**Height-adjustable coffee brewer for airpots and thermal servers**

**Who and why**
- Offices and cafes fill tall airpots one day and low servers the next. Today they buy two brewers, or let coffee splash.
- We want one plumbed-in filter brewer with an adjustable brewing height and a hot water faucet.

**Use**
- Vessels: 220 to 430 mm tall, up to 160 mm across the base. Coffee falls no more than 50 mm into any of them.
- One key press brews 1.8 L with water at 90 to 96 °C. The next batch can start within 12 minutes.
- The faucet gives a 0.25 L cup.
- One technician sets the height with hand tools, a few times in the brewer's life. It must not creep, and forcing it at either end must do no damage.
- Parts soiled by coffee come off without tools.

**Limits**
- Width 240 mm; depth 550 mm over handles and water connection.
- Height 520 mm at the lowest setting, 780 mm at the highest.
- Dry mass 14 kg.
- 80 N downward on the faucet at any height.

**Connections and surroundings**
- 120 V, 15 A outlet (NEMA 5-15).
- Cold water at 2.5 to 5.5 bar, 3/4 in hose thread.
- Indoor counter with steam, splashes and daily wiping.

**Safety**
- UL 197 and NSF/ANSI 4.
- No single fault may pressurise the hot water or start a fire.
- Hot water must not be drawn back into the main.

**Business**
- 3,000 a year.
- Factory cost at most 260 dollars.
- We are a sheet-metal catering equipment maker. We have no deep-drawing press, our brakes can't fold a closed box, and assembly is by hand.

**Design reasoning**

**Vessels, stroke and counter space**

1. **Stroke 235 mm.** The vessels differ by 430 − 220 = 210 mm. The lowest gap from deck to basket is 250 mm, so coffee falls 30 mm into the shortest server. The highest is 485 mm. The basket's handle hangs 6 mm lower, which leaves 244 and 479 mm to slide a vessel through.

2. **The tank hangs from the head, down inside the column.** The column is 204 mm deep and mostly empty.
   - An upright tank standing in the head is 323 mm tall. With the head's floor at 350 mm, the lowered brewer would be over 670 mm high, against 520.
   - A flat tank with 60 mm of water needs 6.7 dm² for 4 L. The head's floor has 8.1 dm², so the brewing parts would not fit.
   - A tank fixed in the base column would lie too low to feed the faucet by gravity once the head is raised.

   With the tank in the column, the head is only 106 mm high.

**Raising 130 N and keeping it there**

3. **A screw, not a motor or locking pins.** Pins need someone to hold the head while they are set. A motor adds cost for a few uses. An M12 x 1.75 rod has a lead angle of atan(1.75 / (π × 10.86)) = 2.9°, under the 5.7° friction angle of greased steel on brass (0.1), so it locks itself. Lifting takes about 0.2 × 130 N × 0.012 m = 0.3 N m on a 13 mm socket. The price is 235 / 1.75 = 134 turns, with the lid off.

4. **End stops that keep the thrust in rod, collar and nut.** A collar pinned to the rod carries the head, and lands on the fixed nut at the bottom. Two locked nuts meet that nut at the top. A ratchet at 15 N m gives about 15 / (0.2 × 0.012) = 6.3 kN. The 4 mm spring pin bears 11.2 kN.

5. **Two poles guide the head.** An 80 N pull on the faucet acts 284 mm in front of them, which makes 23 N m. If the poles take it all, each has 11.4 N m at its tapped end: 11,360 / 155 mm³ = 73 MPa, against a yield of 205 MPa for 304 bar. They slide 0.1 mm free in brass bushes 50 mm long. The bushes' ledge is welded to the column on three sides so that this moment can't twist it.

6. **Telescoping stainless columns.** They stand 2 mm apart, with 1.5 mm nylon glides between them. At full height they overlap by 61 mm and cover both glide rows, 46 mm apart. Two nylon thumb screws then press midway between the rows and take out the play. Each column is two folded halves, spot welded, because the brake can't fold a closed box.

**Hot water for a whole batch**

7. **Let cold water stay below hot.** The tank is 128 mm across inside and holds about 4 L. Refill enters 27 mm above its floor, and brewing water leaves near the top. Between the temperature sensor's tip and the outlet lie 128.7 cm² × 15.8 cm = 2.0 L, more than a batch. All that heats lies below the sensor's tip, so the upper water isn't overheated.

8. **1,700 W.** It draws 14.2 A, and the 30 VA transformer 0.25 A more. Heating 1.8 L by 79 K takes 1.8 × 4,186 × 79 / 1,700 = 350 s.

9. **An open tank.** A vent leads to the brew dome, so steam and overflow go into the basket and no pressure builds. The inlet pipe has a 1.5 mm hole above the water to break a siphon, behind the inlet valve's check valve.

10. **A gravity faucet.** The tank stands on 70 mm posts, which puts the water 28 mm over the faucet's axis: 0.36 L without refill. This saves a second pump. A 2 mm plate behind the 1 mm front panel spreads the pull.

11. **Two relays and two cut-outs.** One relay switches each side of the element, so a welded contact leaves the other to stop the heat. A 115 °C hand-reset thermostat and a 152 °C fuse are meant for a dry tank, but may open too late to spare the base.

**Spraying and cleaning**

12. **A pump with a flowmeter.** Gravity flow would change with the tank's level. The pump gives 0.5 L/min and the meter ends the batch by volume. Nine 1.5 mm holes make the jets. The spray disk twists off by hand once the basket is out.

13. **A moulded base and basket.** The deck is recessed, and a vessel passes between the front feet's studs with 178 mm free. The front label runs unbroken over the keys and seals them against steam.

**Making**

- Columns, front panel, lid, ledge and bracket: laser cut and folded 304, 1 mm for the skins and 2 mm for ledge and bracket. Inside radii are at least one thickness.
- Head tray: turret punched, so holes and louvres come from one set-up.
- Basket rails: stamped; one shape serves both sides.
- Tank shell and brew collar: rolled and seam welded. Tank bottom and dome: spun, as there is no deep-drawing press. Both need shallow shapes and generous radii.
- Spray disk: pressed, then pierced.
- Base, keys and board housing in ABS, basket in PP: injection moulded, with 1° of draft on the base's walls.
- Rod: headed and thread rolled. Nut, bushes, collar and spigots: turned.
- Tank rim, tank lid and faucet plate: laser cut from 2 mm 304. Pipes and level probes: bent tube and wire. Guide poles: sawn from bar, tapped and ground.
- Gasket and probe seats: moulded silicone. Tank seal: cut from silicone sheet.

**Bought**

Element, thermistor, cut-outs, valves, pump, flowmeter, relays, transformer, switch, cord, faucet, display, feet, glides, tubes, clamps, sealant and fasteners.

**Assembly**

1. Braze nut and bushes into the ledge, weld it into the inner column, then tap and ream in line. Add poles and glides.
2. Weld the outer column and slide it on. Weld the head and screw it down.
3. Fit the rod with its rings, bracket and collar; bolt the poles, lock the stop nuts and run the stroke.
4. Screw on the base with its feet.
5. Fit label, keys, board and faucet, then pump, valves, relays, transformer and switch.
6. Leak-test the tank, lower it in, and close its lid.
7. Connect tubes and wires, then fit gasket and spray disk.
8. Test earth, filling, temperature and volume. Add lid and basket, and pack the counter studs and sealant with the brewer.

**Check against the brief**

| Target | Verdict |
|---|---|
| Vessels 220 to 430 mm tall | Met: 244 to 479 mm under the handle |
| Base 160 mm across | Met: 178 mm |
| Fall up to 50 mm | Met: 30 mm for the shortest server |
| 1.8 L at 90 to 96 °C | Volume met: 2.0 L; temperature to be tested |
| Next batch in 12 min | To be tested: 3.6 min brewing + 5.8 min heating = 9.4 min, without losses |
| 0.25 L cup | Met: 0.36 L above the faucet's axis |
| Height set by one person, no creep | Met: 0.3 N m; 2.9° lead, under 5.7° of friction |
| Forced ends | Pin met: 6.3 of 11.2 kN; whole stop to be tested |
| Cleaning without tools | Met: basket slides out, disk twists off |
| Width 240 mm | Met: 215 mm over the louvres |
| Depth 550 mm | Met: 485 mm, faucet lever open |
| Height 520 / 780 mm | Met: 460 / 695 mm over the lid screws |
| 14 kg dry | To be weighed; estimate 11.8 kg |
| 80 N on the faucet | Poles met: 73 of 205 MPa; their bolted ends, the columns and the front panel to be tested |
| 15 A outlet | Met at nominal power: 14.4 A, on a circuit of its own, which the buyer has yet to confirm. An element 5% strong would make it 15.1 A, so its order must cap it at 1,770 W |
| Water connection | Thread met; pressure range to be tested |
| Steam, splashes, wiping | Label covers the keys; louvres and switch to be tested for water getting in |
| UL 197, NSF/ANSI 4, single faults, backflow | Single faults not yet met: a board that hangs with both relays closed can end in a dry fire; the rest to be tested |
| 260 dollars, 3,000 a year | Parts to be costed and hand assembly timed before release; served by the hand-turned screw, gravity faucet, folded columns and spun tank bottom |

**Weak spots, all still open**

- Standing loose, raised and full, the brewer tips sideways at about atan(92 / 471) = 11°, or with some 20 N at the lid. The base is therefore to be bolted to the counter, which costs the buyer four holes. The buyer hasn't agreed to them yet; without them the base needs a wider stance or ballast.
   - The box holds four M6 x 80 stainless studs, each with two nuts and two washers, for counters up to 45 mm thick. They take the rubber feet's place in the base's inserts and go in as far, 18 mm. One nut locks each stud under the base and the other holds it from beneath the counter, so tightening squeezes only the counter.
   - A push of 100 N at the lid lifts one side with (100 × 695 − 116 × 92) / 184 = 320 N. If one insert takes it all, its ABS is sheared by 320 / (π × 7 × 10) = 1.5 MPa. If the front stud takes its share of 76 N, the base's side wall bends with 76 × 191 / 735 mm³ = 20 MPa, about half of what ABS bears. Whether the columns take such a push is to be tested.
   - Nobody can wipe under a fixed brewer, so the fitter fills the 7 mm gap all round with silicone sealant, which is in the box too. The model that follows shows the brewer on its rubber feet, without studs and sealant.
- The 1.5 mm spray holes can scale up, so the manual must call for descaling the disk.
- The tank has no drain and must be siphoned. It needs a drain cock, unless the buyer is content to siphon.
- A thermistor that reads low would let the tank boil through its vent. At 2,257 J/g that takes 1,700 / 2,257 = 0.75 g/s, or 45 mL/min, and the inlet valve refills 2.8 L/min. So the level falls only with the water shut off, or if the board hangs with both relays closed and the refill shut.
   - Against the first, the board's firmware, which isn't in the model yet, has to open both relays and show a fault after 25 minutes of unbroken heating. A cold tank needs 4 × 4,186 × 79 / 1,700 = 778 s, or 13 minutes, without losses. In 25 minutes a hot one boils off 25 × 45 mL = 1.1 L, and 2.5 L stand above the part of the element that heats, or 2.0 L once a brew has drawn the tank down to its outlet. A second run would boil that off too, so after a fault or switching on, the board may heat only once the level probes feel water. A boiling test must confirm this.
   - Against a board that hangs, the need is missed. The thermostat opens only once the tank is dry, and a dry fire may soften the base. A cut-out that works without the board must sense a dry element where it heats. Its sensor, the way through the tank's lid and the temperature at which it opens have to be worked out, with boiling and dry-fire tests. The model that follows lacks this cut-out, and I won't release it until it is in.
- The tank seal is squeezed by 25%, the most I would allow, so its sheet must be ordered at no more than 4 mm.
- Five coil leads share one plug type. A swap runs the wrong unit until the final test finds it, so each lead and its socket must get a matching mark.

design.py (build123d, millimetres) builds the pieces and their assembly, and ends with product, the parts list, where each made piece names the folder of its shop programs. Its other words: bodies: what moves as one, the first standing still; joins: how the copies of a body hold; joints: a tree, each at 0 in the pose drawn; after: joints that move first; holds_by: the pair that keeps a setting, or hand, or load; stops: copies that meet at the end of a range; couples: gears, screws, belts and cables; followers: pushed along until they touch; cables: drawn only; order: each copy with the way it comes from, and how far; show: about six seconds of the product at work; comes_out: pulls right out; carries: the load of its use; yearly: how many are made in a year; spec: the ratings, loads, sizes and flows of such a product. Part 1 of 3:

FILE: design.py
"""Adjustable-height airpot and thermal server coffee brewer, standing lowered."""

import math

from build123d import *


T, PLATE = 1, 2  # stainless sheet and plate; bends have one thickness of inside radius
HALF, CORNER, LAP = 101.5, 8, 18  # half width, rounded corners, spot-welded laps
STROKE = 235
DRAFT = 1

# Base
FOOT_H, DECK_Z, BASE_Z, BASE_WALL = 8, 20, 50, 2.5
BASE_BACK, BASE_FRONT, BASE_HALF, DECK_R = 2, 427, 100, 17
FENCE_X, FENCE_Z = 407, 35  # where the sloping side walls end
RECESS = [(205, 69), (260, 96.8)]  # the slanted corner of the vessel's recess
FEET = [(x, y) for x in (10, 396) for y in (-92, 92)]
RIBS_X, RIBS_Y = (265, 315, 365), (-30, 30)

# Columns, about their own middle
COLUMN_X, COLUMN_Z, HEAD_Z = 102, 51, 350
GAP = 2  # between the columns
INNER_X, INNER_Y, INNER_H = COLUMN_X - T - GAP, HALF - T - GAP, HEAD_Z - T - GAP - BASE_Z
FOOT_SCREWS = [(-55, -88), (55, -88), (88, -55), (88, 55)]  # in each inner half
HEAD_SCREWS = [(-55, -90), (55, -90)]  # in each outer half
GLIDE_X, GLIDE_Y, GLIDE_ROWS, GLIDE_H = 55, 80, (293, 339), 1.5  # near the stiff corners; both rows stay covered at full height
STEADY_Y, STEADY_Z = 68, sum(GLIDE_ROWS) / 2 - STROKE  # at full height the stabilising screws press midway between the rows
BASE_WASHER = (16, 4.3, 1.2)  # spreads a screw's load on the plastic

# Height mechanism
ROD_X, ROD_D, ROD_PITCH, ROD_HEX, ROD_L, ROD_THREAD = 181, 12, 1.75, 13, 306, 280
ROD_FLANGE, ROD_FLANGE_H, ROD_HEX_H = 22, 3, 10
POLE_Y, POLE_D, POLE_TAP = 38, 11.9, 14
LEDGE_Z, LEDGE_H, LEDGE_LIP, LEDGE_TAB = 345, 30, 140, 28
BUSH_D, BUSH_BORE, BUSH_L, NUT_D, NUT_L, BRIM, BRIM_H = 16, 12, 50, 18, 20, 2, 3
BRIDGE_W, BRIDGE_HALF, BRIDGE_CROWN, BRIDGE_H = 24, 50, 18, 25
RING_H, END_PLAY, COLLAR_D, COLLAR_BORE = 2.5, 0.6, 20, 12.2
PIN_D, PIN_L, PIN_WALL, PIN_CHAMFER, PIN_SLOT = 4, 20, 0.8, 0.75, 0.48  # ISO 8752
POLE_L = HEAD_Z - T - (LEDGE_Z + BRIM_H - BUSH_L - STROKE) + GAP  # its washer is a second stop, just past the stroke
ROD_Z = T + BRIDGE_H + RING_H + END_PLAY
# A pinned collar carries the head. It and two locked nuts end the stroke against the rod's nut, so that a ratchet's force stays in rod and nut
NUT_TOP = LEDGE_Z + BRIM_H - HEAD_Z
COLLAR_H = T + BRIDGE_H - PLATE - RING_H - NUT_TOP
PIN_Z = NUT_TOP + COLLAR_H / 2 - ROD_Z  # below the rod's flange
STOP_Z, STOP_NUT_H = NUT_TOP - NUT_L - STROKE, 6

# Head; from here on heights count from its underside
HEAD_L, HEAD_H, SKIRT = 400, 106, 10
LID_SCREWS = [(10, -92), (10, 92)]
HOOK_W, HOOK_Z, HOOK_REACH = 6, 102, 4.5  # a tongue of the front panel holds the lid's front down
LOUVRE_L, LOUVRE_W, LOUVRE_H, LOUVRE_X, LOUVRE_Z = 80, 19, 6, 60, (48.5, 72)
DISPLAY, WINDOW = (-49, 66.5), (63, 23)
KEY_Y, KEY_Z, KEY_HOLE, KEY_TRAVEL = (-61, -29.5, 2), 22, (22, 21), 0.25
KEYS = [(y, KEY_Z) for y in KEY_Y]
FAUCET, FAUCET_PIVOT, FAUCET_SWING = (75, 34), (58, 0, 2), 23.5
FAUCET_PLATE = (34, 96)
LABEL_T, LABEL_H = 0.2, 98
KEY_FLANGE, KEY_SINK = 1, 0.9  # a key sinks less than the panel is thick
KEY_PIP, KEY_PLAY, KEY_BORE, TACT_H = 2.5, 0.25, 10, 13  # a pip behind each key ends just short of its switch, so nothing holds that closed
SWITCH, SWITCH_HOLE = (-75, 65), (22, 28.5)
CORD, CORD_HOLE = (-40, 22), (15.9, 14.3)
INLET, INLET_HOLE, INLET_PITCH, INLET_OUT = (80, 33), 27.5, 45, 48
EARTH = (16, -66)

# Brew basket and spray head
BREW_X, RIM_Z, RIM_T, RIM_R, RIM_HALF = 309, -6, 2.4, 92, 86
BASKET_R, BASKET_FOOT_R, BASKET_H, BASKET_WALL = 75, 58, 74, 2.4
HANDLE_FACE, HANDLE_R, HANDLE_W, HANDLE_NECK, HANDLE_BLEND = [(105, RIM_T), (109.5, -80)], 8, 22, 10, 1.5
TONGUE_L, TONGUE_W = BREW_X - 2 * COLUMN_X - 0.1, 40  # stops against the column
RAIL_L, RAIL_LIP, RAIL_WEB = 162, 77, 88
DOME_TOP_R, DOME_R, DOME_BRIM_R, DOME_H, DOME_BEND, VENT = 41, 48, 56, 11, 3, (-11, -30)
SPRAY_R, SPRAY_Z, SPRAY_DISH, SPRAY_DISH_R, SPRAY_BEND = 26, 4, 4, 13, 2
EAR_W, GRIP_W, GRIP_R, GRIP_H = 7, 14, 36, 7
BAYONET, RAMP, LATCH = 35, 2, 0.5  # turn, rise of the ramp, depth of the pocket behind it
SPRAY_HOLE, SPRAY_OUTER, SPRAY_INNER, SPRAY_INNER_R = 1.5, 6, 3, 9  # jets from the dish's slope and from its floor
GASKET_WALL, GASKET_H, GASKET_GRIP, LIP_R, LIP_H = 2, 3, 0.2, 20, 3.6

# Tank, about its own axis and from the top of its rim
TANK_X, TANK_R, TANK_LID_R, TANK_BOLT_R, STANDOFF = 90, 65, 79, 73, 70  # it stands high, to give the faucet its head of water
TANK_Z = T + STANDOFF + PLATE
SHELL_H, DISH_H, DISH_R = 307, 16, 8
SEAL_R, SEAL_W, SEAL_T, SEAL_GAP = 68.5, 4, 4, 3  # four spacers centre the seal and set its squeeze to a quarter
TANK_LID_Z = TANK_Z + SEAL_GAP + PLATE
TANK_BOLTS = [(TANK_BOLT_R, 0), (0, TANK_BOLT_R), (-TANK_BOLT_R, 0), (0, -TANK_BOLT_R)]
GLANDS, SENSOR, PROBES, TANK_VENT = [(16, -20), (16, 20)], (-18, 44), [(8, 50), (32, 44)], (42, VENT[1])
ELEMENT_DOWN, FOLD_W, FOLD_H = 314, 40, 100  # the element's legs are cold; only its fold, at the tank's floor, heats
SENSOR_L, O_CORD, GLAND_O, SENSOR_O = 210, 2, 16, 10  # the probe ends just above all that heats, and a brew's refill reaches it; O-rings' cord and bores
PIPE, PIPE_D, PIPE_R, PIPE_DOWN, PIPE_UP, PIPE_DROP, VENT_ARM = (INLET_OUT - TANK_X, 28), 8.5, 13, 300, 19, 16, 33
SIPHON_HOLE, SIPHON_DOWN = 1.5, 7  # a hole above the water stops siphoning back
LIMIT, LIMIT_PITCH, FUSE, FUSE_ARM = (-2, 0), 40, (48, 0), 14  # both cut-outs lie on the flat lid, right beside the element's glands
CLIP_Z, CLIP_T, CLIP_PRESS = 2, 0.4, 0.4  # their springs are clamped on spacers that clear the studs' flanges (4.5 x 1.4 at most), and are bent so far
LIMIT_STUDS = [(LIMIT[0], -LIMIT_PITCH / 2), (LIMIT[0], LIMIT_PITCH / 2), FUSE]
PROBE_D, PROBE_DOWN, PROBE_ARM, PROBE_R, SEAT_H = 2, 16, 12, 3, 3  # the level leaves room for the water to expand
PROBE_UP = SEAT_H + PROBE_R  # a probe goes in up to its bend
SEAT_HOLE, TANK_EARTH = 8, (5, -52)

# Water and power units on the head's floor
LANE_Y, PORT_Z, UNIT_X, UNIT_FOOT = -77, 25, (216, 276, 336), (18, 15)
TRANSFORMER, TRANSFORMER_FOOT, RELAY, RELAY_FOOT = (226, 20), (0, 37), (224, -42), (23, 0)
GUARD = (124, -85)  # a second relay, in the element's neutral: either one stops the heat if the other sticks
BARB_L, SPIGOT_H, STUB_PLAY = 14, 2, 1.2  # a spigot's hole is so much wider than its tube's bore
BREW_BORE, FILL_BORE, FAUCET_BORE, TUBE_WALL, TUBE_BEND = 5, 8, 10, 2, 3.3  # bend radius, in outside diameters
OUTLETS = [(-45, T + PORT_Z, BREW_BORE), (45, FAUCET[1], FAUCET_BORE)]  # angle on the tank, height, tube
FLOOR_STUDS = [(x + s * u, y + s * v) for (x, y), (u, v) in [*(((x, LANE_Y), UNIT_FOOT) for x in UNIT_X), (TRANSFORMER, TRANSFORMER_FOOT), (RELAY, RELAY_FOOT), (GUARD, RELAY_FOOT)] for s in (-1, 1)]
TANK_STUDS = [(TANK_X + x, y) for x, y in TANK_BOLTS]

# Control board and its housing, as (y, z) on the front panel
BOARD_AT, BOARD, BOARD_T, BOARD_DEEP = (-36.5, 48), (105, 77), 1.6, 17
HOUSING, HOUSING_DEEP, HOUSING_WALL, COVER, SHELF = (112, 84), 18, 2, (72, 32), (94, 29, 1.5)
BOARD_SCREWS = [(-83, 16), (-45, 41), (10, 41), (10, 80)]
PANEL_STUDS = [(-75, 97), (10, 97), (26.5, 22)]
SOCKET_Y, SOCKET_PITCH, SOCKET_Z = -82, 11.5, 70
PIN_PITCH = {"PH": 2, "XH": 2.5, "VH": 3.96}  # JST series
COIL_PLUG = ("XH", (1, 2))  # series and wired pins; only the coils, whose pins are alike, share a plug
SOCKETS = {"pump": COIL_PLUG, "outlet valve": COIL_PLUG, "relay": COIL_PLUG, "inlet valve": COIL_PLUG, "supply": ("VH", (1, 2)),
           "thermistor": ("PH", (1, 2)), "probes": ("PH", (1, 3)), "flowmeter": ("XH", (1, 2, 3)), "guard relay": COIL_PLUG}
LCD_PINS = (-32, 15.5)  # pin 1 of a 1602 module, from its middle
LCD_LIFT = 5  # a header with two bars keeps the module's chips clear of the sockets' pins

UP = (Align.CENTER, Align.CENTER, Align.MIN)
DOWN = (Align.CENTER, Align.CENTER, Align.MAX)
FLIP, TURN = Rot(180, 0, 0), Rot(0, 0, 180)


def below(z):
    """A sketch plane that looks down, for drafted walls."""
    return Plane((0, 0, z), x_dir=(1, 0, 0), z_dir=(0, 0, -1))


def section(*corners, r=T, t=T):
    """The section of bent sheet round a middle line."""
    points = [Vector(corner) for corner in corners]
    ways = [(b - a).normalized() for a, b in zip(points, points[1:])]
    mitres = [Vector(0, 0, t / 2).cross(a + b) / (1 + a.dot(b)) for a, b in zip(ways[:1] + ways, ways + ways[-1:])]
    with BuildSketch() as sheet:
        Polygon(*[p - m for p, m in zip(points, mitres)], *[p + m for p, m in zip(points, mitres)][::-1], align=None)
        for corner, a, b in zip(points[1:], ways, ways[1:]):
            for side, radius in ((1, r), (-1, r + t)):
                fillet(sheet.vertices().sort_by_distance(corner + side * t / 2 * (b - a))[0], radius)
    return sheet.sketch


def flange(span, reach, t=T):
    """A bend and its flange along x: the wall comes from below, the flange reaches to +y under z = 0."""
    with BuildPart() as part:
        with BuildSketch(Plane.YZ):
            add(section((t / 2, -3 * t), (t / 2, -t / 2), (reach, -t / 2), r=t, t=t))
        extrude(amount=span / 2, both=True)
    return part.part


def turned(*profile):
    """A round body about z from (radius, height) corners."""
    with BuildPart() as part:
        with BuildSketch(Plane.XZ):
            Polygon(*profile, align=None)
        revolve()
    return part.part


def ring(outside, bore, high):
    return turned((bore / 2, 0), (outside / 2, 0), (outside / 2, high), (bore / 2, high))


def drill(places, d, deep=2 * PLATE + 1):
    """Holes through the sheet at these places, along their z."""
    with Locations(*places):
        Cylinder(d / 2, deep, mode=Mode.SUBTRACT)


def facing(point, way):
    return Location(Plane(point, z_dir=way))


def on_panel(at, x=HEAD_L):
    """A place on the front panel: z out of it, y up."""
    return Location(Plane((x, *at), x_dir=(0, 1, 0), z_dir=(1, 0, 0)))


def on_back(at, x=0):
    return Location(Plane((x, *at), x_dir=(0, -1, 0), z_dir=(-1, 0, 0)))


def on_shell(angle, z):
    """A place on the tank's wall, z out of it."""
    return Rot(0, 0, angle) * on_panel((0, z), TANK_R)


def on_board(y, z):
    """From the front panel to the board's own x and y; its parts face the back."""
    return BOARD_AT[0] - y, z - BOARD_AT[1]


def paired(points):
    """These points, and the same after half a turn."""
    return [(s * x, s * y) for s in (1, -1) for x, y in points]


# ---- Base


def base_below_top(drop):
    """All that lies this far under the base's sloping top."""
    with BuildPart() as part:
        with BuildSketch(Plane.XZ) as side:
            Polygon((0, 0), (FENCE_X + 0.6, 0), (FENCE_X, FENCE_Z - drop), (RECESS[0][0], BASE_Z - drop), (0, BASE_Z - drop), align=None)
            fillet(side.vertices().group_by(Axis.X)[-2], 5)
        extrude(amount=HALF, both=True)
    return part.part


def base_slab(inset, top, outline=None):
    """The base's plan, drafted up to a height."""
    back, front, half = BASE_BACK + inset, BASE_FRONT - inset, BASE_HALF - inset
    with BuildPart() as part:
        with BuildSketch(Plane.XY.offset(FOOT_H)) as plan:
            side = [(back, half), *(outline or [(front, half)])]
            Polygon(*[(x, -y) for x, y in side], *side[::-1], align=None)
            fillet(plan.vertices().group_by(Axis.X)[0], 4 - inset)
            if not outline:
                fillet(plan.vertices().group_by(Axis.X)[-1], DECK_R - inset)
        extrude(amount=top - FOOT_H, taper=DRAFT)
    return part.part


def base_body():
    with BuildPart() as body:
        add(base_slab(0, BASE_Z + 1))
        add(base_below_top(0), mode=Mode.INTERSECT)
        add(base_slab(0, DECK_Z))
        with BuildSketch(below(BASE_Z + 1)) as recess:
            side = [*RECESS, (BASE_FRONT + 10, RECESS[1][1])]
            Polygon(*[(x, -y) for x, y in side], *side[::-1], align=None)
            fillet(recess.vertices().filter_by_position(Axis.X, 0, BASE_FRONT), 12)
        extrude(amount=BASE_Z + 1 - DECK_Z, taper=DRAFT, mode=Mode.SUBTRACT)
    return body.part


def make_base():
    (x0, y0), (x1, y1) = RECESS
    wall, half = BASE_WALL, BASE_HALF - BASE_WALL
    with BuildPart() as room:  # hollow from below
        add(base_slab(wall, BASE_Z, [(x1 - 7, half), (x1 - 7, half - 1.8), (x0 - 1.5, y0 + 1.5)]))
        add(base_below_top(wall), mode=Mode.INTERSECT)
        add(base_slab(wall, DECK_Z - wall))
        with Locations((0, -BASE_HALF), (0, BASE_HALF)):  # the rear feet's bosses join the corners fully
            Box(2 * FEET[1][0], 2 * (BASE_HALF - FEET[1][1]), BASE_Z, align=UP, mode=Mode.SUBTRACT)
    with BuildPart() as ribs:
        for x in RIBS_X:
            with BuildSketch(below(DECK_Z - 1)):
                with Locations((x, 0)):
                    Rectangle(1.6, 2 * half + 2)
            extrude(amount=DECK_Z - 1 - FOOT_H, taper=0.6)
        for start, end, top, low in ((x0 - 1, BASE_FRONT - 1.5, DECK_Z - 1, FOOT_H), (BASE_BACK + 1.5, x0 - 1, BASE_Z - 1, BASE_Z - 16)):
            with BuildSketch(below(top)):
                with Locations(*[((start + end) / 2, y) for y in RIBS_Y]):
                    Rectangle(end - start, 1.6)
            extrude(amount=top - low, taper=0.6)
    with BuildPart() as base:
        add(base_body())
        add(room.part, mode=Mode.SUBTRACT)
        add(ribs.part)
        for x, y in FEET:  # bosses for the inserts; the front studs stand through the deck
            top = BASE_Z - wall if x < x0 else DECK_Z
            with Locations((x, y, FOOT_H)):
                Cone(6, 6 + (top - FOOT_H) / 60, top - FOOT_H - 0.5 * (x > x0) + 0.5 * (x < x0), align=UP)
                Cylinder(3.5, 11, align=UP, mode=Mode.SUBTRACT)
                Cone(3.5, 3.5 - (top - FOOT_H) / 60, top - FOOT_H, align=UP, mode=Mode.SUBTRACT)
        drill([(COLUMN_X + x, y, BASE_Z) for x, y in paired(FOOT_SCREWS)], 4.5, 3 * wall)
    return base.part


# ---- Columns. Each is two spot-welded halves, as a whole wrap would strike the brake's ram


def glide_places():
    """Four on a half's side, then four on its end wall."""
    rows = [(s, z - BASE_Z) for s in (-1, 1) for z in GLIDE_ROWS]
    return [facing((s * GLIDE_X, -INNER_Y, z), (0, -1, 0)) for s, z in rows] + [facing((INNER_X, s * GLIDE_Y, z), (1, 0, 0)) for s, z in rows]


def make_inner_column():
    a, b = INNER_X - T / 2, INNER_Y - T / 2
    with BuildPart() as half:
        with BuildSketch(Plane.XY.offset(2 * T)):
            add(section((a, INNER_Y - CORNER), (a, -b), (T - a, -b), (T - a, CORNER + LAP - INNER_Y), r=CORNER - T))
        extrude(amount=INNER_H - 2 * T)
        with Locations(Pos(0, -INNER_Y) * Rot(0, 180, 0), Pos(INNER_X, 0) * Rot(0, 0, 90) * Rot(0, 180, 0)):
            add(flange(136, 20))
        drill(FOOT_SCREWS, 5.4)
        drill([(ROD_X - COLUMN_X, 0)], 28)  # sockets reach the stop nuts and bolts through these
        drill([(ROD_X - COLUMN_X, y) for y in (-POLE_Y, POLE_Y)], 20)
        drill(glide_places(), 6)
        drill([facing((T - a, -GLIDE_Y, z - BASE_Z), (1, 0, 0)) for z in GLIDE_ROWS], 8)  # the lap clears the other half's glides
    return half.part


def outer_half(start, corner):
    """A side with its top flange, an end wall and a lap."""
    a, b = COLUMN_X - T / 2, HALF - T / 2
    with BuildPart() as half:
        with BuildSketch():
            add(section((start - COLUMN_X, -b), (a, -b), (a, b - T), (COLUMN_X - corner - LAP, b - T), r=corner - T))
        extrude(amount=HEAD_Z - COLUMN_Z - 2 * T)
        with Locations((0, -HALF, HEAD_Z - COLUMN_Z)):
            add(flange(168, 20))
        drill([(x, y, HEAD_Z - COLUMN_Z) for x, y in HEAD_SCREWS], 5.4)
    return half.part


def make_column_front():
    top = HEAD_Z - COLUMN_Z
    with BuildPart() as front:
        add(outer_half(2 * T, CORNER))
        with Locations(Pos(COLUMN_X, 0, top) * Rot(0, 0, 90)):  # the poles are bolted through this flange
            add(flange(130, 38))
        drill([(ROD_X - COLUMN_X, y, top) for y in (-POLE_Y, POLE_Y)], 6.6)
        drill([(ROD_X - COLUMN_X, 0, top)], COLLAR_D + 2)
    return front.part


def make_column_back():
    with BuildPart() as back:
        add(outer_half(CORNER, 2 * T))
        drill([on_panel((y, STEADY_Z - COLUMN_Z), COLUMN_X) for y in (-STEADY_Y, STEADY_Y)], 8)
    return back.part


# ---- Height mechanism


def make_ledge():
    """Its front lip is welded along the column's front and its back to both sides, so the poles' moment can't twist it."""
    a, b, top = COLUMN_X + INNER_X - T - ROD_X - PLATE / 2, INNER_Y - T - PLATE / 2, -PLATE / 2
    with BuildPart() as ledge:
        with BuildSketch(Plane.XZ):
            add(section((-a, -LEDGE_H), (-a, top), (a - 1.5 * PLATE, top), r=PLATE, t=PLATE))
        extrude(amount=b - 1.5 * PLATE, both=True)
        with BuildSketch(Plane.XZ):
            add(section((0, top), (a, top), (a, -LEDGE_H), r=PLATE, t=PLATE))
        extrude(amount=LEDGE_LIP / 2, both=True)
        with BuildSketch(Plane.XY.offset(-LEDGE_H)):
            add(section((LEDGE_TAB - a, -b), (-a, -b), (-a, b), (LEDGE_TAB - a, b), r=PLATE, t=PLATE))
        extrude(amount=LEDGE_H - 3 * PLATE)
        drill([(0, 0)], NUT_D + 0.2)
        drill([(0, -POLE_Y), (0, POLE_Y)], BUSH_D + 0.2)
    return ledge.part


def brimmed(d, length, bore):
    """A bush that hangs by its brim on z = 0."""
    with BuildPart() as bush:
        with Locations((0, 0, BRIM_H)):
            Cylinder(d / 2, length, align=DOWN)
            Cylinder(d / 2 + BRIM, BRIM_H, align=DOWN)
        chamfer(bush.edges().group_by(Axis.Z)[0], 0.5)
        Hole(bore / 2)
    return bush.part


def make_rod_nut():
    return brimmed(NUT_D, NUT_L, ROD_D)  # M12

def make_guide_bush():
    with BuildPart() as bush:
        add(brimmed(BUSH_D, BUSH_L, BUSH_BORE))
        chamfer(bush.edges().group_by(Axis.Z)[-1].sort_by(SortBy.RADIUS)[0], 0.5)  # leads the pole in
    return bush.part


def make_guide_pole():
    with BuildPart() as pole:
        Cylinder(POLE_D / 2, POLE_L, align=UP)
        for end in (Pos(), Pos(0, 0, POLE_L) * Rot(180, 0, 0)):  # M6 in each end
            with Locations(end):
                add(turned((0, 0), (3, 0), (3, POLE_TAP), (2.5, POLE_TAP), (2.5, POLE_TAP + 4), (0, POLE_TAP + 5.5)), mode=Mode.SUBTRACT)
    return pole.part


def make_height_rod():
    with BuildPart() as rod:
        Cylinder(ROD_D / 2, ROD_L, align=DOWN)  # M12, right-handed
        Cylinder(ROD_FLANGE / 2, ROD_FLANGE_H, align=UP)
        with BuildSketch(Plane.XY.offset(ROD_FLANGE_H)):
            RegularPolygon(ROD_HEX / 2, 6, major_radius=False)  # takes a 13 mm socket
        extrude(amount=ROD_HEX_H)
        drill([facing((0, 0, PIN_Z), (1, 0, 0))], PIN_D, 2 * ROD_D)
    return rod.part


def make_rod_collar():
    with BuildPart() as collar:
        Cylinder(COLLAR_D / 2, COLLAR_H, align=UP)
        chamfer(collar.edges().filter_by(GeomType.CIRCLE), 0.5)
        Hole(COLLAR_BORE / 2)
        drill([facing((0, 0, COLLAR_H / 2), (1, 0, 0))], PIN_D, 2 * COLLAR_D)
    return collar.part

def make_pole_bracket():
    side = [(BRIDGE_CROWN - PLATE / 2, BRIDGE_H - PLATE / 2), (BRIDGE_CROWN - PLATE / 2, PLATE / 2), (BRIDGE_HALF, PLATE / 2)]
    with BuildPart() as bracket:
        with BuildSketch(Plane.YZ):
            add(section(*[(-y, z) for y, z in side[::-1]], *side, r=PLATE, t=PLATE))
        extrude(amount=BRIDGE_W / 2, both=True)
        drill([(0, 0, BRIDGE_H)], ROD_D + 0.4)
        drill([(0, -POLE_Y), (0, POLE_Y)], 6.6)
    return bracket.part


# ---- Head


def louvre():
    """The hood of a turret louvre, open along its lower edge."""
    long, wide = LOUVRE_L / 2, LOUVRE_W / 2
    with BuildPart() as hood:
        with BuildSketch(Plane.YZ):
            Polygon((-wide, 0), (wide, 0), (-wide, LOUVRE_H), align=None)
        extrude(amount=long, both=True)
        with BuildSketch(Plane.XZ):
            Trapezoid(LOUVRE_L, LOUVRE_H, 45, align=(Align.CENTER, Align.MIN))
        extrude(amount=wide, both=True, mode=Mode.INTERSECT)
    return hood.part


def head_tray_plain():
    b, end = HALF - T / 2, HEAD_L - CORNER
    with BuildPart() as tray:
        with BuildSketch(Plane.YZ.offset(2 * T)):
            add(section((-b, HEAD_H), (-b, T / 2), (b, T / 2), (b, HEAD_H)))
        extrude(amount=end - 2 * T)
        with Locations((T, -b, HEAD_H), (T, b, HEAD_H)):  # the sides close the rear corners
            Box(2 * T, T, HEAD_H - 4 * T, align=DOWN)
        with Locations((end, 0, 0)):  # the floor runs on to the front panel
            Box(2 * (CORNER - T), 2 * (HALF - T - CORNER), T, align=UP)
        with BuildSketch(Plane.XZ):
            add(section((T / 2, HEAD_H - 2 * T), (T / 2, T / 2), (3 * T, T / 2)))
        extrude(amount=HALF - 2 * T, both=True)
        with Locations(*[Pos(0, y, HEAD_H) * Rot(0, 0, -90) for _, y in LID_SCREWS]):  # tabs for the lid
            add(flange(2 * (HALF - 2 * T - LID_SCREWS[1][1]), 19))
        drill([(x, y, HEAD_H) for x, y in LID_SCREWS], 5.4)
        drill([(TANK_X, 0)], 2 * TANK_R + 2)
        drill([(BREW_X, 0)], 2 * DOME_R)
        drill([*FLOOR_STUDS, *TANK_STUDS, EARTH], 4)
        drill([(COLUMN_X + x, y) for x, y in paired(HEAD_SCREWS)], 4.5)
        drill([(ROD_X, -POLE_Y), (ROD_X, POLE_Y)], 6.6)
        drill([(ROD_X, 0)], COLLAR_D + 2)
        drill([on_back(INLET)], INLET_HOLE)
        drill([on_back((INLET[0], INLET[1] + s * INLET_PITCH / 2)) for s in (-1, 1)], 4.5)
        with BuildSketch(Plane.YZ):
            with Locations(SWITCH):
                Rectangle(*SWITCH_HOLE)
            with Locations(CORD):
                Circle(CORD_HOLE[0] / 2)
                with GridLocations(0, CORD_HOLE[1] + 2, 1, 2):
                    Rectangle(CORD_HOLE[0], 2, mode=Mode.SUBTRACT)
        extrude(amount=T, mode=Mode.SUBTRACT)
    return tray.part


LOUVRES = [Location(Plane((LOUVRE_X, s * HALF, z), x_dir=(-s, 0, 0), z_dir=(0, s, 0))) for s in (-1, 1) for z in LOUVRE_Z]


def make_head_tray():
    with BuildPart() as tray:
        add(head_tray_plain())
        with Locations(*LOUVRES):  # the turret's tool gives the hoods straight slopes
            add(louvre())
            with Locations((0, 0, -T)):
                add(louvre(), mode=Mode.SUBTRACT)
    return tray.part


def faucet_hole():
    with BuildSketch() as hole:
        Circle(8.3)
        with Locations((8.3, 0)):  # a flat keeps the faucet upright
            Rectangle(2, 16, mode=Mode.SUBTRACT)
    return hole.sketch


def panel_openings():
    with BuildSketch() as openings:
        with Locations(DISPLAY):
            RectangleRounded(*WINDOW, 0.5)
        with Locations(FAUCET):
            add(faucet_hole())
    return openings.sketch


def make_front_panel():
    a, b, end = HEAD_L - T / 2, HALF - 1.5 * T, HEAD_L - CORNER
    with BuildPart() as panel:
        with BuildSketch():
            add(section((end - LAP, -b), (a, -b), (a, b), (end - LAP, b), r=CORNER - T))
        extrude(amount=HEAD_H)
        with Locations((end - LAP / 2, 0, 0)):  # the laps clear the tray's bends
            Box(LAP, 2 * HALF, 2 * T, align=UP, mode=Mode.SUBTRACT)
        with BuildSketch(Plane.YZ.offset(HEAD_L)):
            add(panel_openings())
            with Locations(*KEYS):
                RectangleRounded(*KEY_HOLE, 0.5)
        extrude(amount=-T, mode=Mode.SUBTRACT)
        with Locations((HEAD_L, 0, HOOK_Z - 3 * T)):
            Box(4 * T, HOOK_W + 3 * T, SKIRT, align=UP, mode=Mode.SUBTRACT)
        with Locations(Pos(HEAD_L - T, 0, HOOK_Z) * Rot(0, 0, -90)):
            add(flange(HOOK_W, HOOK_REACH))
    return panel.part


def make_faucet_plate():  # stiffens the panel against a pull on the faucet
    with BuildPart() as plate:
        with BuildSketch():
            with Locations((0, 2 * T - FAUCET[1])):
                RectangleRounded(*FAUCET_PLATE, 3, align=(Align.CENTER, Align.MIN))
            add(faucet_hole(), mode=Mode.SUBTRACT)
        extrude(amount=PLATE)
    return plate.part


def make_label():  # clear film, glued to within 3 of each key; it runs unbroken over them, and so seals them
    with BuildPart() as label:
        with BuildSketch():
            with Locations((0, LABEL_H / 2 + 0.5)):
                RectangleRounded(2 * (HALF - T - CORNER), LABEL_H, 1)
            add(panel_openings(), mode=Mode.SUBTRACT)
            with Locations(FAUCET):  # the faucet seats on the steel
                Circle(10.5, mode=Mode.SUBTRACT)
        extrude(amount=LABEL_T)
    return label.part


def make_lid():
    a, b = HEAD_L / 2 + 1.5 * T, HALF + 1.5 * T
    with BuildPart() as lid:
        for plane, wide, long in ((Plane.YZ, b, HEAD_L / 2), (Plane.XZ, a, HALF)):
            with BuildSketch(plane):
                add(section((-wide, T - SKIRT), (-wide, T / 2), (wide, T / 2), (wide, T - SKIRT)))
            extrude(amount=long, both=True)
        with GridLocations(0, 2 * b, 1, 2), Locations((0, 0, T - SKIRT)):  # the side skirts close the corners
            Box(2 * a, T, SKIRT - 3 * T, align=UP)
        with Locations((a, 0, HOOK_Z - T / 2 - HEAD_H)):  # slot for the panel's tongue
            Box(2 * T, HOOK_W + 1.5, T + 1.2, mode=Mode.SUBTRACT)
        drill([(x - HEAD_L / 2, y) for x, y in LID_SCREWS], 4.5)
    return lid.part


def make_basket_rail():
    lip, tip = RIM_Z - T / 2, RAIL_L / 2 + 2
    with BuildPart() as rail:
        with BuildSketch(Plane.YZ):
            add(section((RAIL_LIP, lip), (RAIL_WEB + T / 2, lip), (RAIL_WEB + T / 2, -T / 2), (HALF - 2 * T, -T / 2)))
        extrude(amount=RAIL_L / 2, both=True)
        with BuildSketch(Plane.XZ.offset(-RAIL_LIP)):  # lead-in tabs, at both ends so that one rail serves both sides
            add(section((-tip - 6, lip - 3.5), (-tip, lip), (tip, lip), (tip + 6, lip - 3.5)))
        extrude(amount=-9)
    return rail.part


# ---- Brewing


def basket_cone(inset):
    slope = (BASKET_R - BASKET_FOOT_R) / BASKET_H
    with BuildPart() as cone:
        with Locations((0, 0, inset - BASKET_H)):
            Cone(BASKET_FOOT_R - inset * (1 - slope), BASKET_R - inset + slope * RIM_T, BASKET_H + RIM_T - inset, align=UP)
        fillet(cone.edges().group_by(Axis.Z)[0], 5 - inset)
    return cone.part


def behind_handle(inset, start, low):
    """All that lies under the rim's top and behind the handle's face."""
    (x0, z0), (x1, z1) = HANDLE_FACE
    with BuildSketch(Plane.XZ) as side:
        Polygon((start, z0 - inset), (start, low), (x0 + (x1 - x0) * (low - z0) / (z1 - z0) - inset, low), (x0 - inset, z0 - inset), align=None)
        fillet(side.vertices().group_by(Axis.Y)[-1].sort_by(Axis.X)[-1], HANDLE_R - inset)
    return side.sketch


def make_basket():
    low, half = HANDLE_FACE[1][1], HANDLE_W / 2
    with BuildPart() as handle:
        extrude(behind_handle(0, BASKET_FOOT_R, low), amount=half, both=True)
        with BuildSketch(Plane.YZ) as front:
            Polygon((-half, RIM_T), (0.9 - half, low), (half - 0.9, low), (half, RIM_T), align=None)
            fillet(front.vertices().group_by(Axis.Y)[0], half - 1.5)
        extrude(amount=2 * RIM_R, mode=Mode.INTERSECT)
        fillet(handle.edges().sort_by(Axis.X)[-1], HANDLE_BLEND)  # runs on round the face and the top
        with BuildSketch(Plane.XZ) as throat:  # room for the fingers
            Polygon((0, -HANDLE_NECK), (0, low - 1), (104, low - 1), (RIM_R + 3, -HANDLE_NECK), align=None)
            fillet(throat.vertices().group_by(Axis.Y)[-1].sort_by(Axis.X)[-1], 12)
        extrude(amount=half, both=True, mode=Mode.SUBTRACT)
    with BuildPart() as channel:  # the handle is hollow from behind
        extrude(behind_handle(RIM_T, 0, low - 1), amount=half, both=True)
        with BuildSketch(Plane.YZ):
            Polygon((2.6 - half, RIM_T), (1.7 - half, low - 1), (half - 1.7, low - 1), (half - 2.6, RIM_T), align=None)
        extrude(amount=2 * RIM_R, mode=Mode.INTERSECT)
    with BuildPart() as basket:
        add(handle.part)
        add(channel.part, mode=Mode.SUBTRACT)
        add(basket_cone(0))
        with BuildSketch():
            Circle(RIM_R)
            Rectangle(2 * RIM_R, 2 * RIM_HALF, mode=Mode.INTERSECT)
            RectangleRounded(TONGUE_L, TONGUE_W, 10, align=(Align.MAX, Align.CENTER))
        extrude(amount=RIM_T)
        add(basket_cone(BASKET_WALL), mode=Mode.SUBTRACT)
        with BuildSketch(Plane.XY.offset(BASKET_WALL - BASKET_H)):  # ribs keep the paper off the floor
            with PolarLocations(30, 12):
                Rectangle(40, 1.2)
        extrude(amount=2.5)
        drill([(0, 0, -BASKET_H)], 5, 3 * BASKET_WALL)
    return basket.part


def make_brew_dome():
    with BuildPart() as dome:
        with BuildSketch(Plane.XZ):
            add(section((0, DOME_H + T / 2), (DOME_TOP_R, DOME_H + T / 2), (DOME_R, T / 2), (DOME_BRIM_R, T / 2), r=DOME_BEND))
        revolve()
        drill([(0, 0, DOME_H)], BREW_BORE + STUB_PLAY)
        drill([(*VENT, DOME_H)], FILL_BORE + STUB_PLAY)
    return dome.part


# A bayonet slot, in degrees from the latched ear and in height: the way up, the leg over the ridge, and the pocket
RIDGE, RAMP_TOP, RAMP_FOOT = SPRAY_Z + LATCH, -13, 10 - BAYONET
SLOT = [(-BAYONET - 10, RAMP_FOOT, 0, RIDGE), (-BAYONET - 10, 9, RIDGE, RIDGE + T + 0.4), (-9, 9, SPRAY_Z, RIDGE)]
EARS = (90, 270)


def make_brew_collar():
    run = SPRAY_R * math.radians(RAMP_TOP - RAMP_FOOT) / 2
    with BuildPart() as collar:
        add(ring(2 * SPRAY_R, 2 * (SPRAY_R - T), DOME_H))
        for ear in EARS:
            for start, end, z0, z1 in SLOT:
                with Locations(Pos(0, 0, z0) * Rot(0, 0, ear + start)):
                    add(Solid.make_cylinder(SPRAY_R + 1, z1 - z0, angle=end - start), mode=Mode.SUBTRACT)
            with BuildSketch(Plane.YZ.rotated((0, 0, ear + (RAMP_FOOT + RAMP_TOP) / 2))):  # the ramp
                Polygon((-run - 0.2, RIDGE - RAMP), (run, RIDGE), (-run - 0.2, RIDGE), align=None)
            extrude(amount=SPRAY_R + 1, mode=Mode.SUBTRACT)
    return collar.part


def spray_line(low=GRIP_H):
    """The middle of the spray disk's sheet, from its axis: floor, 45 degree slope, rim and finger grips."""
    floor = T / 2 - SPRAY_DISH
    return [(0, floor), (SPRAY_DISH_R, floor), (SPRAY_DISH_R + SPRAY_DISH, T / 2), (GRIP_R, T / 2), (GRIP_R, -low)]


def spray_holes():
    slope = facing((SPRAY_DISH_R + SPRAY_DISH / 2, 0, (T - SPRAY_DISH) / 2), (1, 0, -1))
    floor = facing((SPRAY_INNER_R, 0, T / 2 - SPRAY_DISH), (0, 0, -1))
    return [Rot(0, 0, start + 360 * k / count) * hole for hole, count, start in ((slope, SPRAY_OUTER, 0), (floor, SPRAY_INNER, 30)) for k in range(count)]


def make_spray_disk():
    with BuildPart() as disk:
        with BuildSketch(Plane.XZ):
            add(section(*spray_line(), r=SPRAY_BEND))
        revolve()
        with BuildSketch():  # two ears, which widen outside the collar
            Circle(SPRAY_R - T - 0.3)
            Rectangle(EAR_W, 2 * GRIP_R)
            with GridLocations(0, 2 * GRIP_R, 1, 2):
                RectangleRounded(GRIP_W, GRIP_W, 2)
        extrude(amount=2 * GRIP_H, both=True, mode=Mode.INTERSECT)
        drill(spray_holes(), SPRAY_HOLE, 2 * T)
    return disk.part


def gasket_bore():
    """The inside of the spray gasket, from its top to the tip of its lip."""
    r = SPRAY_R - T + GASKET_GRIP - GASKET_WALL
    return [(r, LIP_H + GASKET_H), (r, LIP_H), (LIP_R, 0.4), (LIP_R, 0)]


def make_spray_gasket():  # grips in the collar; its lip presses the disk into the pockets with about 5 N
    outside = SPRAY_R - T + GASKET_GRIP
    return turned(*gasket_bore(), (LIP_R + 1, 0), (outside, LIP_H), (outside, LIP_H + GASKET_H))


# ---- Tank


def make_tank_shell():
    with BuildPart() as shell:
        Cylinder(TANK_R, SHELL_H, align=DOWN)
        Hole(TANK_R - T)
        for angle, z, bore in OUTLETS:
            drill([on_shell(angle, z - TANK_Z)], bore + STUB_PLAY)
    return shell.part


def make_tank_bottom():
    with BuildPart() as dish:
        with BuildSketch(Plane.XZ):
            add(section((0, T / 2), (TANK_R - T / 2, T / 2), (TANK_R - T / 2, DISH_H), r=DISH_R))
        revolve()
    return dish.part


def tank_plate(bore=0):
    with BuildPart() as plate:
        Cylinder(TANK_LID_R, PLATE, align=UP)
        drill(TANK_BOLTS, 4.5)
        if bore:
            Hole(bore / 2)
    return plate.part


def make_tank_rim():
    return tank_plate(2 * TANK_R + 0.2)


def make_tank_seal():
    return ring(2 * SEAL_R, 2 * (SEAL_R - SEAL_W), SEAL_T)


def make_tank_lid():
    with BuildPart() as lid:
        add(tank_plate())
        drill(GLANDS, 14.5)
        drill([SENSOR], 8.2)
        drill(PROBES, SEAT_HOLE)
        drill([PIPE, TANK_VENT], PIPE_D + 0.2)
    return lid.part


def barb_line(bore):
    """The outside of a barb for a tube of this bore, from its root to its tip."""
    r = bore / 2
    return [(r + 0.25, 0), (r + 0.25, BARB_L - 6), (r + 0.6, BARB_L - 5), (r, BARB_L)]


def spigot_line(bore):
    r = bore / 2
    return [(r + 0.5, -2), (r + 0.5, 0), (r + 2.5, 0), (r + 2.5, SPIGOT_H), *[(x, z + SPIGOT_H) for x, z in barb_line(bore)]]


def waterway(bore):
    return bore - (1.5 if bore < FILL_BORE else 2)


def spigot(bore):
    with BuildPart() as part:
        add(turned((0, -2), *spigot_line(bore), (0, SPIGOT_H + BARB_L)))
        Hole(waterway(bore) / 2)
    return part.part


def make_small_spigot():
    return spigot(BREW_BORE)


def make_vent_spigot():
    return spigot(FILL_BORE)


def make_large_spigot():
    return spigot(FAUCET_BORE)


def bent_round(route, radius, d, bore=0):
    """Wire or tube along a route with round corners."""
    with BuildPart() as part:
        with BuildLine() as path:
            FilletPolyline(*route, radius=radius) if len(route) > 2 else Line(*route)
        with BuildSketch(Plane(route[0], z_dir=Vector(route[1]) - Vector(route[0]))):
            Circle(d / 2)
            if bore:
                Circle(bore / 2, mode=Mode.SUBTRACT)
        sweep(path=path.wire())
    return part.part


def make_inlet_pipe():  # it turns down to end just over the valve's barb, so the short hose between them can't kink or come off
    across = INLET[0] - PIPE[1]
    with BuildPart() as pipe:
        add(bent_round([(0, 0, -PIPE_DOWN), (0, 0, PIPE_UP), (0, across, PIPE_UP), (0, across, -PIPE_DROP)], PIPE_R, PIPE_D, PIPE_D - 2 * T))
        drill([facing((-PIPE_D / 2, 0, -SIPHON_DOWN), (1, 0, 0))], SIPHON_HOLE)
    return pipe.part


def make_vent_pipe():
    return bent_round([(0, 0, -PLATE), (0, 0, PIPE_UP), (VENT_ARM, 0, PIPE_UP)], PIPE_R, PIPE_D, PIPE_D - 2 * T)


def make_level_probe():
    return bent_round([(0, 0, -PROBE_DOWN), (0, 0, PROBE_UP), (PROBE_ARM, 0, PROBE_UP)], PROBE_R, PROBE_D)


def make_probe_seat():
    r = SEAT_HOLE / 2
    with BuildPart() as seat:
        add(turned((0, -5), (r - 0.4, -5), (r + 0.3, -3), (r + 0.3, 0), (r + 2, 0), (r + 2, SEAT_H), (0, SEAT_H)))
        Hole(PROBE_D / 2 - 0.1)
    return seat.part


# ---- Controls


def make_key():  # it lies flush under the label
    wide, high = KEY_HOLE
    with BuildPart() as key:
        Box(wide + 2, high + 2, KEY_FLANGE, align=DOWN)
        with BuildSketch():
            RectangleRounded(wide - 0.8, high - 0.8, 0.8)
        extrude(amount=T)
        chamfer(key.edges().group_by(Axis.Z)[-1], 0.2)
        with BuildSketch(below(-KEY_FLANGE)):
            Circle(KEY_PIP / 2)
        extrude(amount=BOARD_DEEP - TACT_H - KEY_PLAY - KEY_FLANGE, taper=DRAFT)
    return key.part


def make_display_cover():
    with BuildPart() as cover:
        with BuildSketch():
            RectangleRounded(*COVER, 2)
        extrude(amount=T)
    return cover.part

def make_board_housing():
    wide, high = HOUSING
    with BuildPart() as housing:
        with BuildSketch():
            RectangleRounded(wide, high, 4)
        extrude(amount=HOUSING_DEEP, taper=DRAFT)
        with BuildSketch(below(HOUSING_DEEP)):
            RectangleRounded(wide - 2 * HOUSING_WALL, high - 2 * HOUSING_WALL, 2)
        extrude(amount=HOUSING_DEEP - HOUSING_WALL, taper=DRAFT, mode=Mode.SUBTRACT)
        fillet(housing.faces().filter_by(Plane.XY).sort_by(Axis.Z)[1].edges(), 1)
        with BuildSketch():  # ears for the panel's studs
            for x, y in (on_board(*at) for at in PANEL_STUDS):
                with Locations(Pos(x, y) * Rot(0, 0, 90 * (abs(x) < wide / 2) + 180 * (x < -wide / 2))):
                    with Locations((-2, 0)):
                        RectangleRounded(13, 10, 2)
                    Circle(2.4, mode=Mode.SUBTRACT)
        extrude(amount=HOUSING_WALL)
        with Locations(*[(*on_board(*at), HOUSING_WALL) for at in BOARD_SCREWS]):
            Cone(3.1, 2.9, BOARD_DEEP - HOUSING_WALL, align=UP)
            Cone(1.05, 1.2, BOARD_DEEP - HOUSING_WALL, align=UP, mode=Mode.SUBTRACT)
        with Locations((1 - wide / 2, 1 - high / 2, HOUSING_WALL)):  # a shelf behind the keys stops them, so that they can't tip
            Box(*SHELF, align=Align.MIN)
        with Locations(*[on_board(*at) for at in KEYS]):
            Box(KEY_HOLE[0] + 3, KEY_HOLE[1] + 3, KEY_FLANGE + KEY_SINK, align=UP, mode=Mode.SUBTRACT)
            Cylinder(KEY_BORE / 2, HOUSING_DEEP, mode=Mode.SUBTRACT)
        with Locations(on_board(*DISPLAY)):
            Box(WINDOW[0] + 1, WINDOW[1] + 1, HOUSING_WALL, align=UP, mode=Mode.SUBTRACT)
            Box(COVER[0] + 0.4, COVER[1] + 0.4, T, align=UP, mode=Mode.SUBTRACT)
    return housing.part


def make_control_board():
    with BuildPart() as board:
        with BuildSketch():
            RectangleRounded(*BOARD, 2)
        extrude(amount=BOARD_T)
        drill([on_board(*at) for at in BOARD_SCREWS], 3.2)
    return board.part




def hexagon(af, high, bore=0):
    with BuildPart() as part:
        with BuildSketch():
            RegularPolygon(af / 2, 6, major_radius=False)
        extrude(amount=high)
        if bore:
            Hole(bore / 2)
    return part.part


def pan_screw(d, length, head, high, point=0.0):
    with BuildPart() as screw:
        add(turned((0, -length), (d / 2 - (1.15 if point else 0.4), -length), (d / 2, (point or 0.4) - length), (d / 2, 0), (head / 2, 0), (head / 2, high), (0, high)))
        fillet(screw.edges().group_by(Axis.Z)[-1], 0.5 * high)
        with Locations((0, 0, high)):
            Box(d, d / 4, high, mode=Mode.SUBTRACT)
            Box(d / 4, d, high, mode=Mode.SUBTRACT)
    return screw.part


def hex_bolt(d, length, af, high):
    with BuildPart() as bolt:
        add(hexagon(af, high))
        Cylinder(d / 2, length, align=DOWN)
    return bolt.part


def stud(d, length):
    return turned((0, 0), (d / 2, 0), (d / 2, length - 0.4), (d / 2 - 0.4, length), (0, length))


def weld_stud(d, length):
    return stud(d, length) + Cylinder(d / 2 + 0.75, 1, align=UP)


def o_ring(bore):
    return Torus((bore + O_CORD) / 2, O_CORD / 2)


def o_groove(bore):
    """Under z = 0: the ring is squeezed by a quarter when the metal round it seats."""
    return Pos(0, 0, -0.75 * O_CORD) * ring(bore + 2.6 * O_CORD, bore, 0.75 * O_CORD)

def make_collar_pin():
    with BuildPart() as pin:
        with Locations((0, 0, -PIN_L / 2)):
            Cylinder(PIN_D / 2, PIN_L)
            chamfer(pin.edges().filter_by(GeomType.CIRCLE), PIN_CHAMFER, 0.5 * PIN_WALL)
            Cylinder(PIN_D / 2 - PIN_WALL, PIN_L, mode=Mode.SUBTRACT)
        with Locations((0, -PIN_D / 2, -PIN_L / 2)):
            Box(PIN_SLOT, PIN_D, PIN_L, mode=Mode.SUBTRACT)
    return pin.part


def make_clinch_nut():
    return turned((2, -0.9), (2.7, -0.9), (2.7, 0), (3.95, 0), (3.95, 2), (2, 2))


def make_standoff():
    with BuildPart() as standoff:
        add(hexagon(7, STANDOFF))
        drill([(0, 0, 0), (0, 0, STANDOFF)], 4, 20)
    return standoff.part


def make_foot():
    return turned((0, -FOOT_H), (7, -FOOT_H), (8, 1 - FOOT_H), (8, 0), (3, 0), (3, 17.5), (2.5, 18), (0, 18))


def make_glide():
    with BuildPart() as glide:
        add(turned((0, GLIDE_H), (4.5, GLIDE_H), (5.5, 0.7), (5.5, 0), (2.95, 0), (2.95, -T), (3.3, -T - 0.2), (2.4, -6), (1.8, -6), (1.8, 0), (0, 0)))
        Box(8, 1.2, 6, align=DOWN, mode=Mode.SUBTRACT)
    return glide.part


def make_steady_screw():
    with BuildPart() as screw:
        add(turned((0, -12), (3, -12), (3, 0), (8, 0), (8, 4), (7, 5), (0, 5)))
        with PolarLocations(8.2, 16):
            Cylinder(0.7, 5, align=UP, mode=Mode.SUBTRACT)
    return screw.part


def barb(bore):
    return turned((0, 0), *barb_line(bore), (0, BARB_L))


def tabs(tips):
    """6.3 mm push-on tabs that end at these points."""
    with Locations(*tips):
        Box(0.8, 6.3, 9, align=DOWN)


def foot_plate(hole):
    """A unit's foot, with a hole for each of its two studs."""
    with BuildPart() as plate:
        with BuildSketch():
            SlotCenterPoint((0, 0), hole, 10)
        extrude(amount=2)
        drill(paired([hole]), 4.5)
    return plate.part


def inline_body():
    """The wet end of the outlet valve or the pump, with a barb on each side."""
    with BuildPart() as body:
        add(foot_plate(UNIT_FOOT))
        Box(24, 24, 34, align=UP)
        with Locations(*[facing((s * 12, 0, PORT_Z), (s, 0, 0)) for s in (-1, 1)]):
            add(barb(BREW_BORE))
        drill([facing((0, 0, PORT_Z), (1, 0, 0))], waterway(BREW_BORE), 60)
    return body.part


VALVE_TABS = [(-6, 0, 69), (6, 0, 69)]
PUMP_TABS = [(-8, 0, 81), (8, 0, 81)]
METER_PINS = [(15, k * PIN_PITCH["XH"], 40) for k in (-1, 0, 1)]
INLET_TABS = [(19, 0, 45), (31, 0, 45)]
RELAY_TABS = [(7, 7, 37), (7, -7, 37), (-7, 7, 37), (-7, -7, 37)]  # contact, then coil; live tabs face away from the height rod
TRANSFORMER_TABS = [(22, y, 49) for y in (-15, -7, 7, 15)]  # primary, then secondary
SWITCH_TABS = [(10, -5.5, -26), (10, 5.5, -26), (0, -5.5, -26), (0, 5.5, -26)]  # in, then out
ELEMENT_TABS = [(0, y, 22) for _, y in GLANDS]
THERMOSTAT_TABS = [(-16, 0, 10), (16, 0, 10)]
FUSE_LEADS = [(-FUSE_ARM, -14, 3), (-FUSE_ARM, 14, 3)]


def make_outlet_valve():
    with BuildPart() as valve:
        add(inline_body())
        with Locations((0, 0, 34)):
            Box(22, 22, 26, align=UP)
        tabs(VALVE_TABS)
    return valve.part


def make_pump():
    with BuildPart() as pump:
        add(inline_body())
        with Locations((0, 0, 34)):
            Cylinder(14, 38, align=UP)
        tabs(PUMP_TABS)
    return pump.part


def make_flowmeter():
    with BuildPart() as meter:
        add(foot_plate(UNIT_FOOT))
        Box(24, 24, 34, align=UP)
        with Locations(facing((-12, 0, PORT_Z), (-1, 0, 0)), Pos(0, 0, 34)):
            add(barb(BREW_BORE))
        drill([facing((-15, 0, PORT_Z), (1, 0, 0)), Pos(0, 0, PORT_Z + 14)], waterway(BREW_BORE), 32)
        with Locations((14, 0, 34)):
            Box(8, 10, 8, align=DOWN)
        with Locations(*METER_PINS):
            Box(0.8, 0.8, 6, align=DOWN)
    return meter.part


def make_inlet_valve():
    with BuildPart() as valve:
        with Locations(on_back((0, 0), T)):
            Box(30, INLET_PITCH + 10, 3, align=DOWN)
            Cylinder(13.5, 16, align=UP)  # 3/4-11.5 NH hose thread for the water line
            Cylinder(11, INLET_OUT + 8, align=DOWN)
        with Locations((INLET_OUT, 0, 0)):
            Cylinder(7, 12, align=UP)
        with Locations((INLET_OUT, 0, 12)):
            add(barb(FILL_BORE))
        with Locations((25, 0, 8)):
            Box(26, 26, 28, align=UP)
        tabs(INLET_TABS)
        drill([on_back((0, s * INLET_PITCH / 2)) for s in (-1, 1)], 4, 10)
        drill([on_back((0, 0)), Pos(INLET_OUT, 0, INLET_OUT - 2)], waterway(FILL_BORE), 2 * INLET_OUT + 2)
    return valve.part


def make_relay():
    with BuildPart() as relay:
        add(foot_plate(RELAY_FOOT))
        Box(32, 27, 28, align=UP)
        tabs(RELAY_TABS)
    return relay.part


def make_transformer():
    with BuildPart() as transformer:
        add(foot_plate(TRANSFORMER_FOOT))
        Box(30, 60, 50, align=UP)  # EI 60/30 core
        with Locations((0, 0, 10)):
            Box(52, 39, 30, align=UP)
        tabs(TRANSFORMER_TABS)
    return transformer.part


def make_switch():
    with BuildPart() as switch:
        Box(31, 25, 2.2, align=UP)
        Box(28.2, 21.7, 17, align=DOWN)
        with BuildSketch(Plane.XZ):  # snap wedges
            Polygon((14, -0.8), (14.8, -3.4), (14, -11), align=None)
            mirror(about=Plane.YZ)
        extrude(amount=5, both=True)
        Box(26.2, 20.3, 11, mode=Mode.SUBTRACT)
        drill([facing((0, 0, 1.1), (0, 1, 0))], 1.3, 21.2)
        tabs([(x, y, z + 9) for x, y, z in SWITCH_TABS])
    return switch.part


def make_rocker():
    with BuildPart() as rocker:
        with BuildSketch(Plane.XZ):
            Circle(12.9)
            Polygon((0, 1.4), (13, 3.2), (13, -2), (-13, -2), (-13, 3.2), align=None, mode=Mode.INTERSECT)
        extrude(amount=10, both=True)
        Cylinder(0.6, 21.1, rotation=(90, 0, 0))
    return rocker.part


def make_cord_bushing():
    with BuildPart() as bushing:
        add(turned((4.6, -12), (7, -12), (8.4, -T - 0.1), (7.85, -T - 0.1), (7.85, 0), (4.6, 0)))
        Box(20, CORD_HOLE[1] - 0.2, 30, mode=Mode.INTERSECT)
        Box(20, 0.3, 12, align=DOWN, mode=Mode.SUBTRACT)
        add(ring(18.9, 9.2, 8))
        Box(20, 16.7, 30, mode=Mode.INTERSECT)
    return bushing.part


def make_plug():  # NEMA 5-15P
    with BuildPart() as plug:
        Box(26, 27, 26, align=UP)
        fillet(plug.edges().filter_by(Axis.Z), 8)
        Cone(8, 6, 46, align=UP)
        with Locations((-6.35, 5.2), (6.35, 5.2)):
            Box(1.52, 6.35, 17.5, align=DOWN)
        with Locations((0, -6.7)):
            Cylinder(2.38, 20.6, align=DOWN)
    return plug.part


def make_ring_terminal():
    with BuildPart() as terminal:
        add(ring(8.5, 4.3, 0.8))
        with Locations((5.5, 0, 0)):
            Box(6, 3.4, 0.8, align=UP)
        with Locations(facing((7.8, 0, 2.45), (1, 0, 0))):
            Cylinder(2.45, 10.5, align=UP)
    return terminal.part


def make_element():
    (_, a), (_, b) = GLANDS
    side = [(0, 0), (0, -ELEMENT_DOWN), (-FOLD_W, -ELEMENT_DOWN), (-FOLD_W, FOLD_H - ELEMENT_DOWN)]
    with BuildPart() as element:
        add(bent_round([(x, a, z) for x, z in side] + [(x, b, z) for x, z in side[::-1]], 19.5, 8.5))
        with Locations((0, a, -5), (0, b, -5)):
            add(hexagon(24, 5))
            Cylinder(7, 16, align=UP)  # M14 x 1.5
            Cylinder(3.75, 19, align=UP)
        with Locations((0, a), (0, b)):  # the hexagons seat on the lid, which earths the sheath
            add(o_groove(GLAND_O), mode=Mode.SUBTRACT)
        tabs(ELEMENT_TABS)
    return element.part
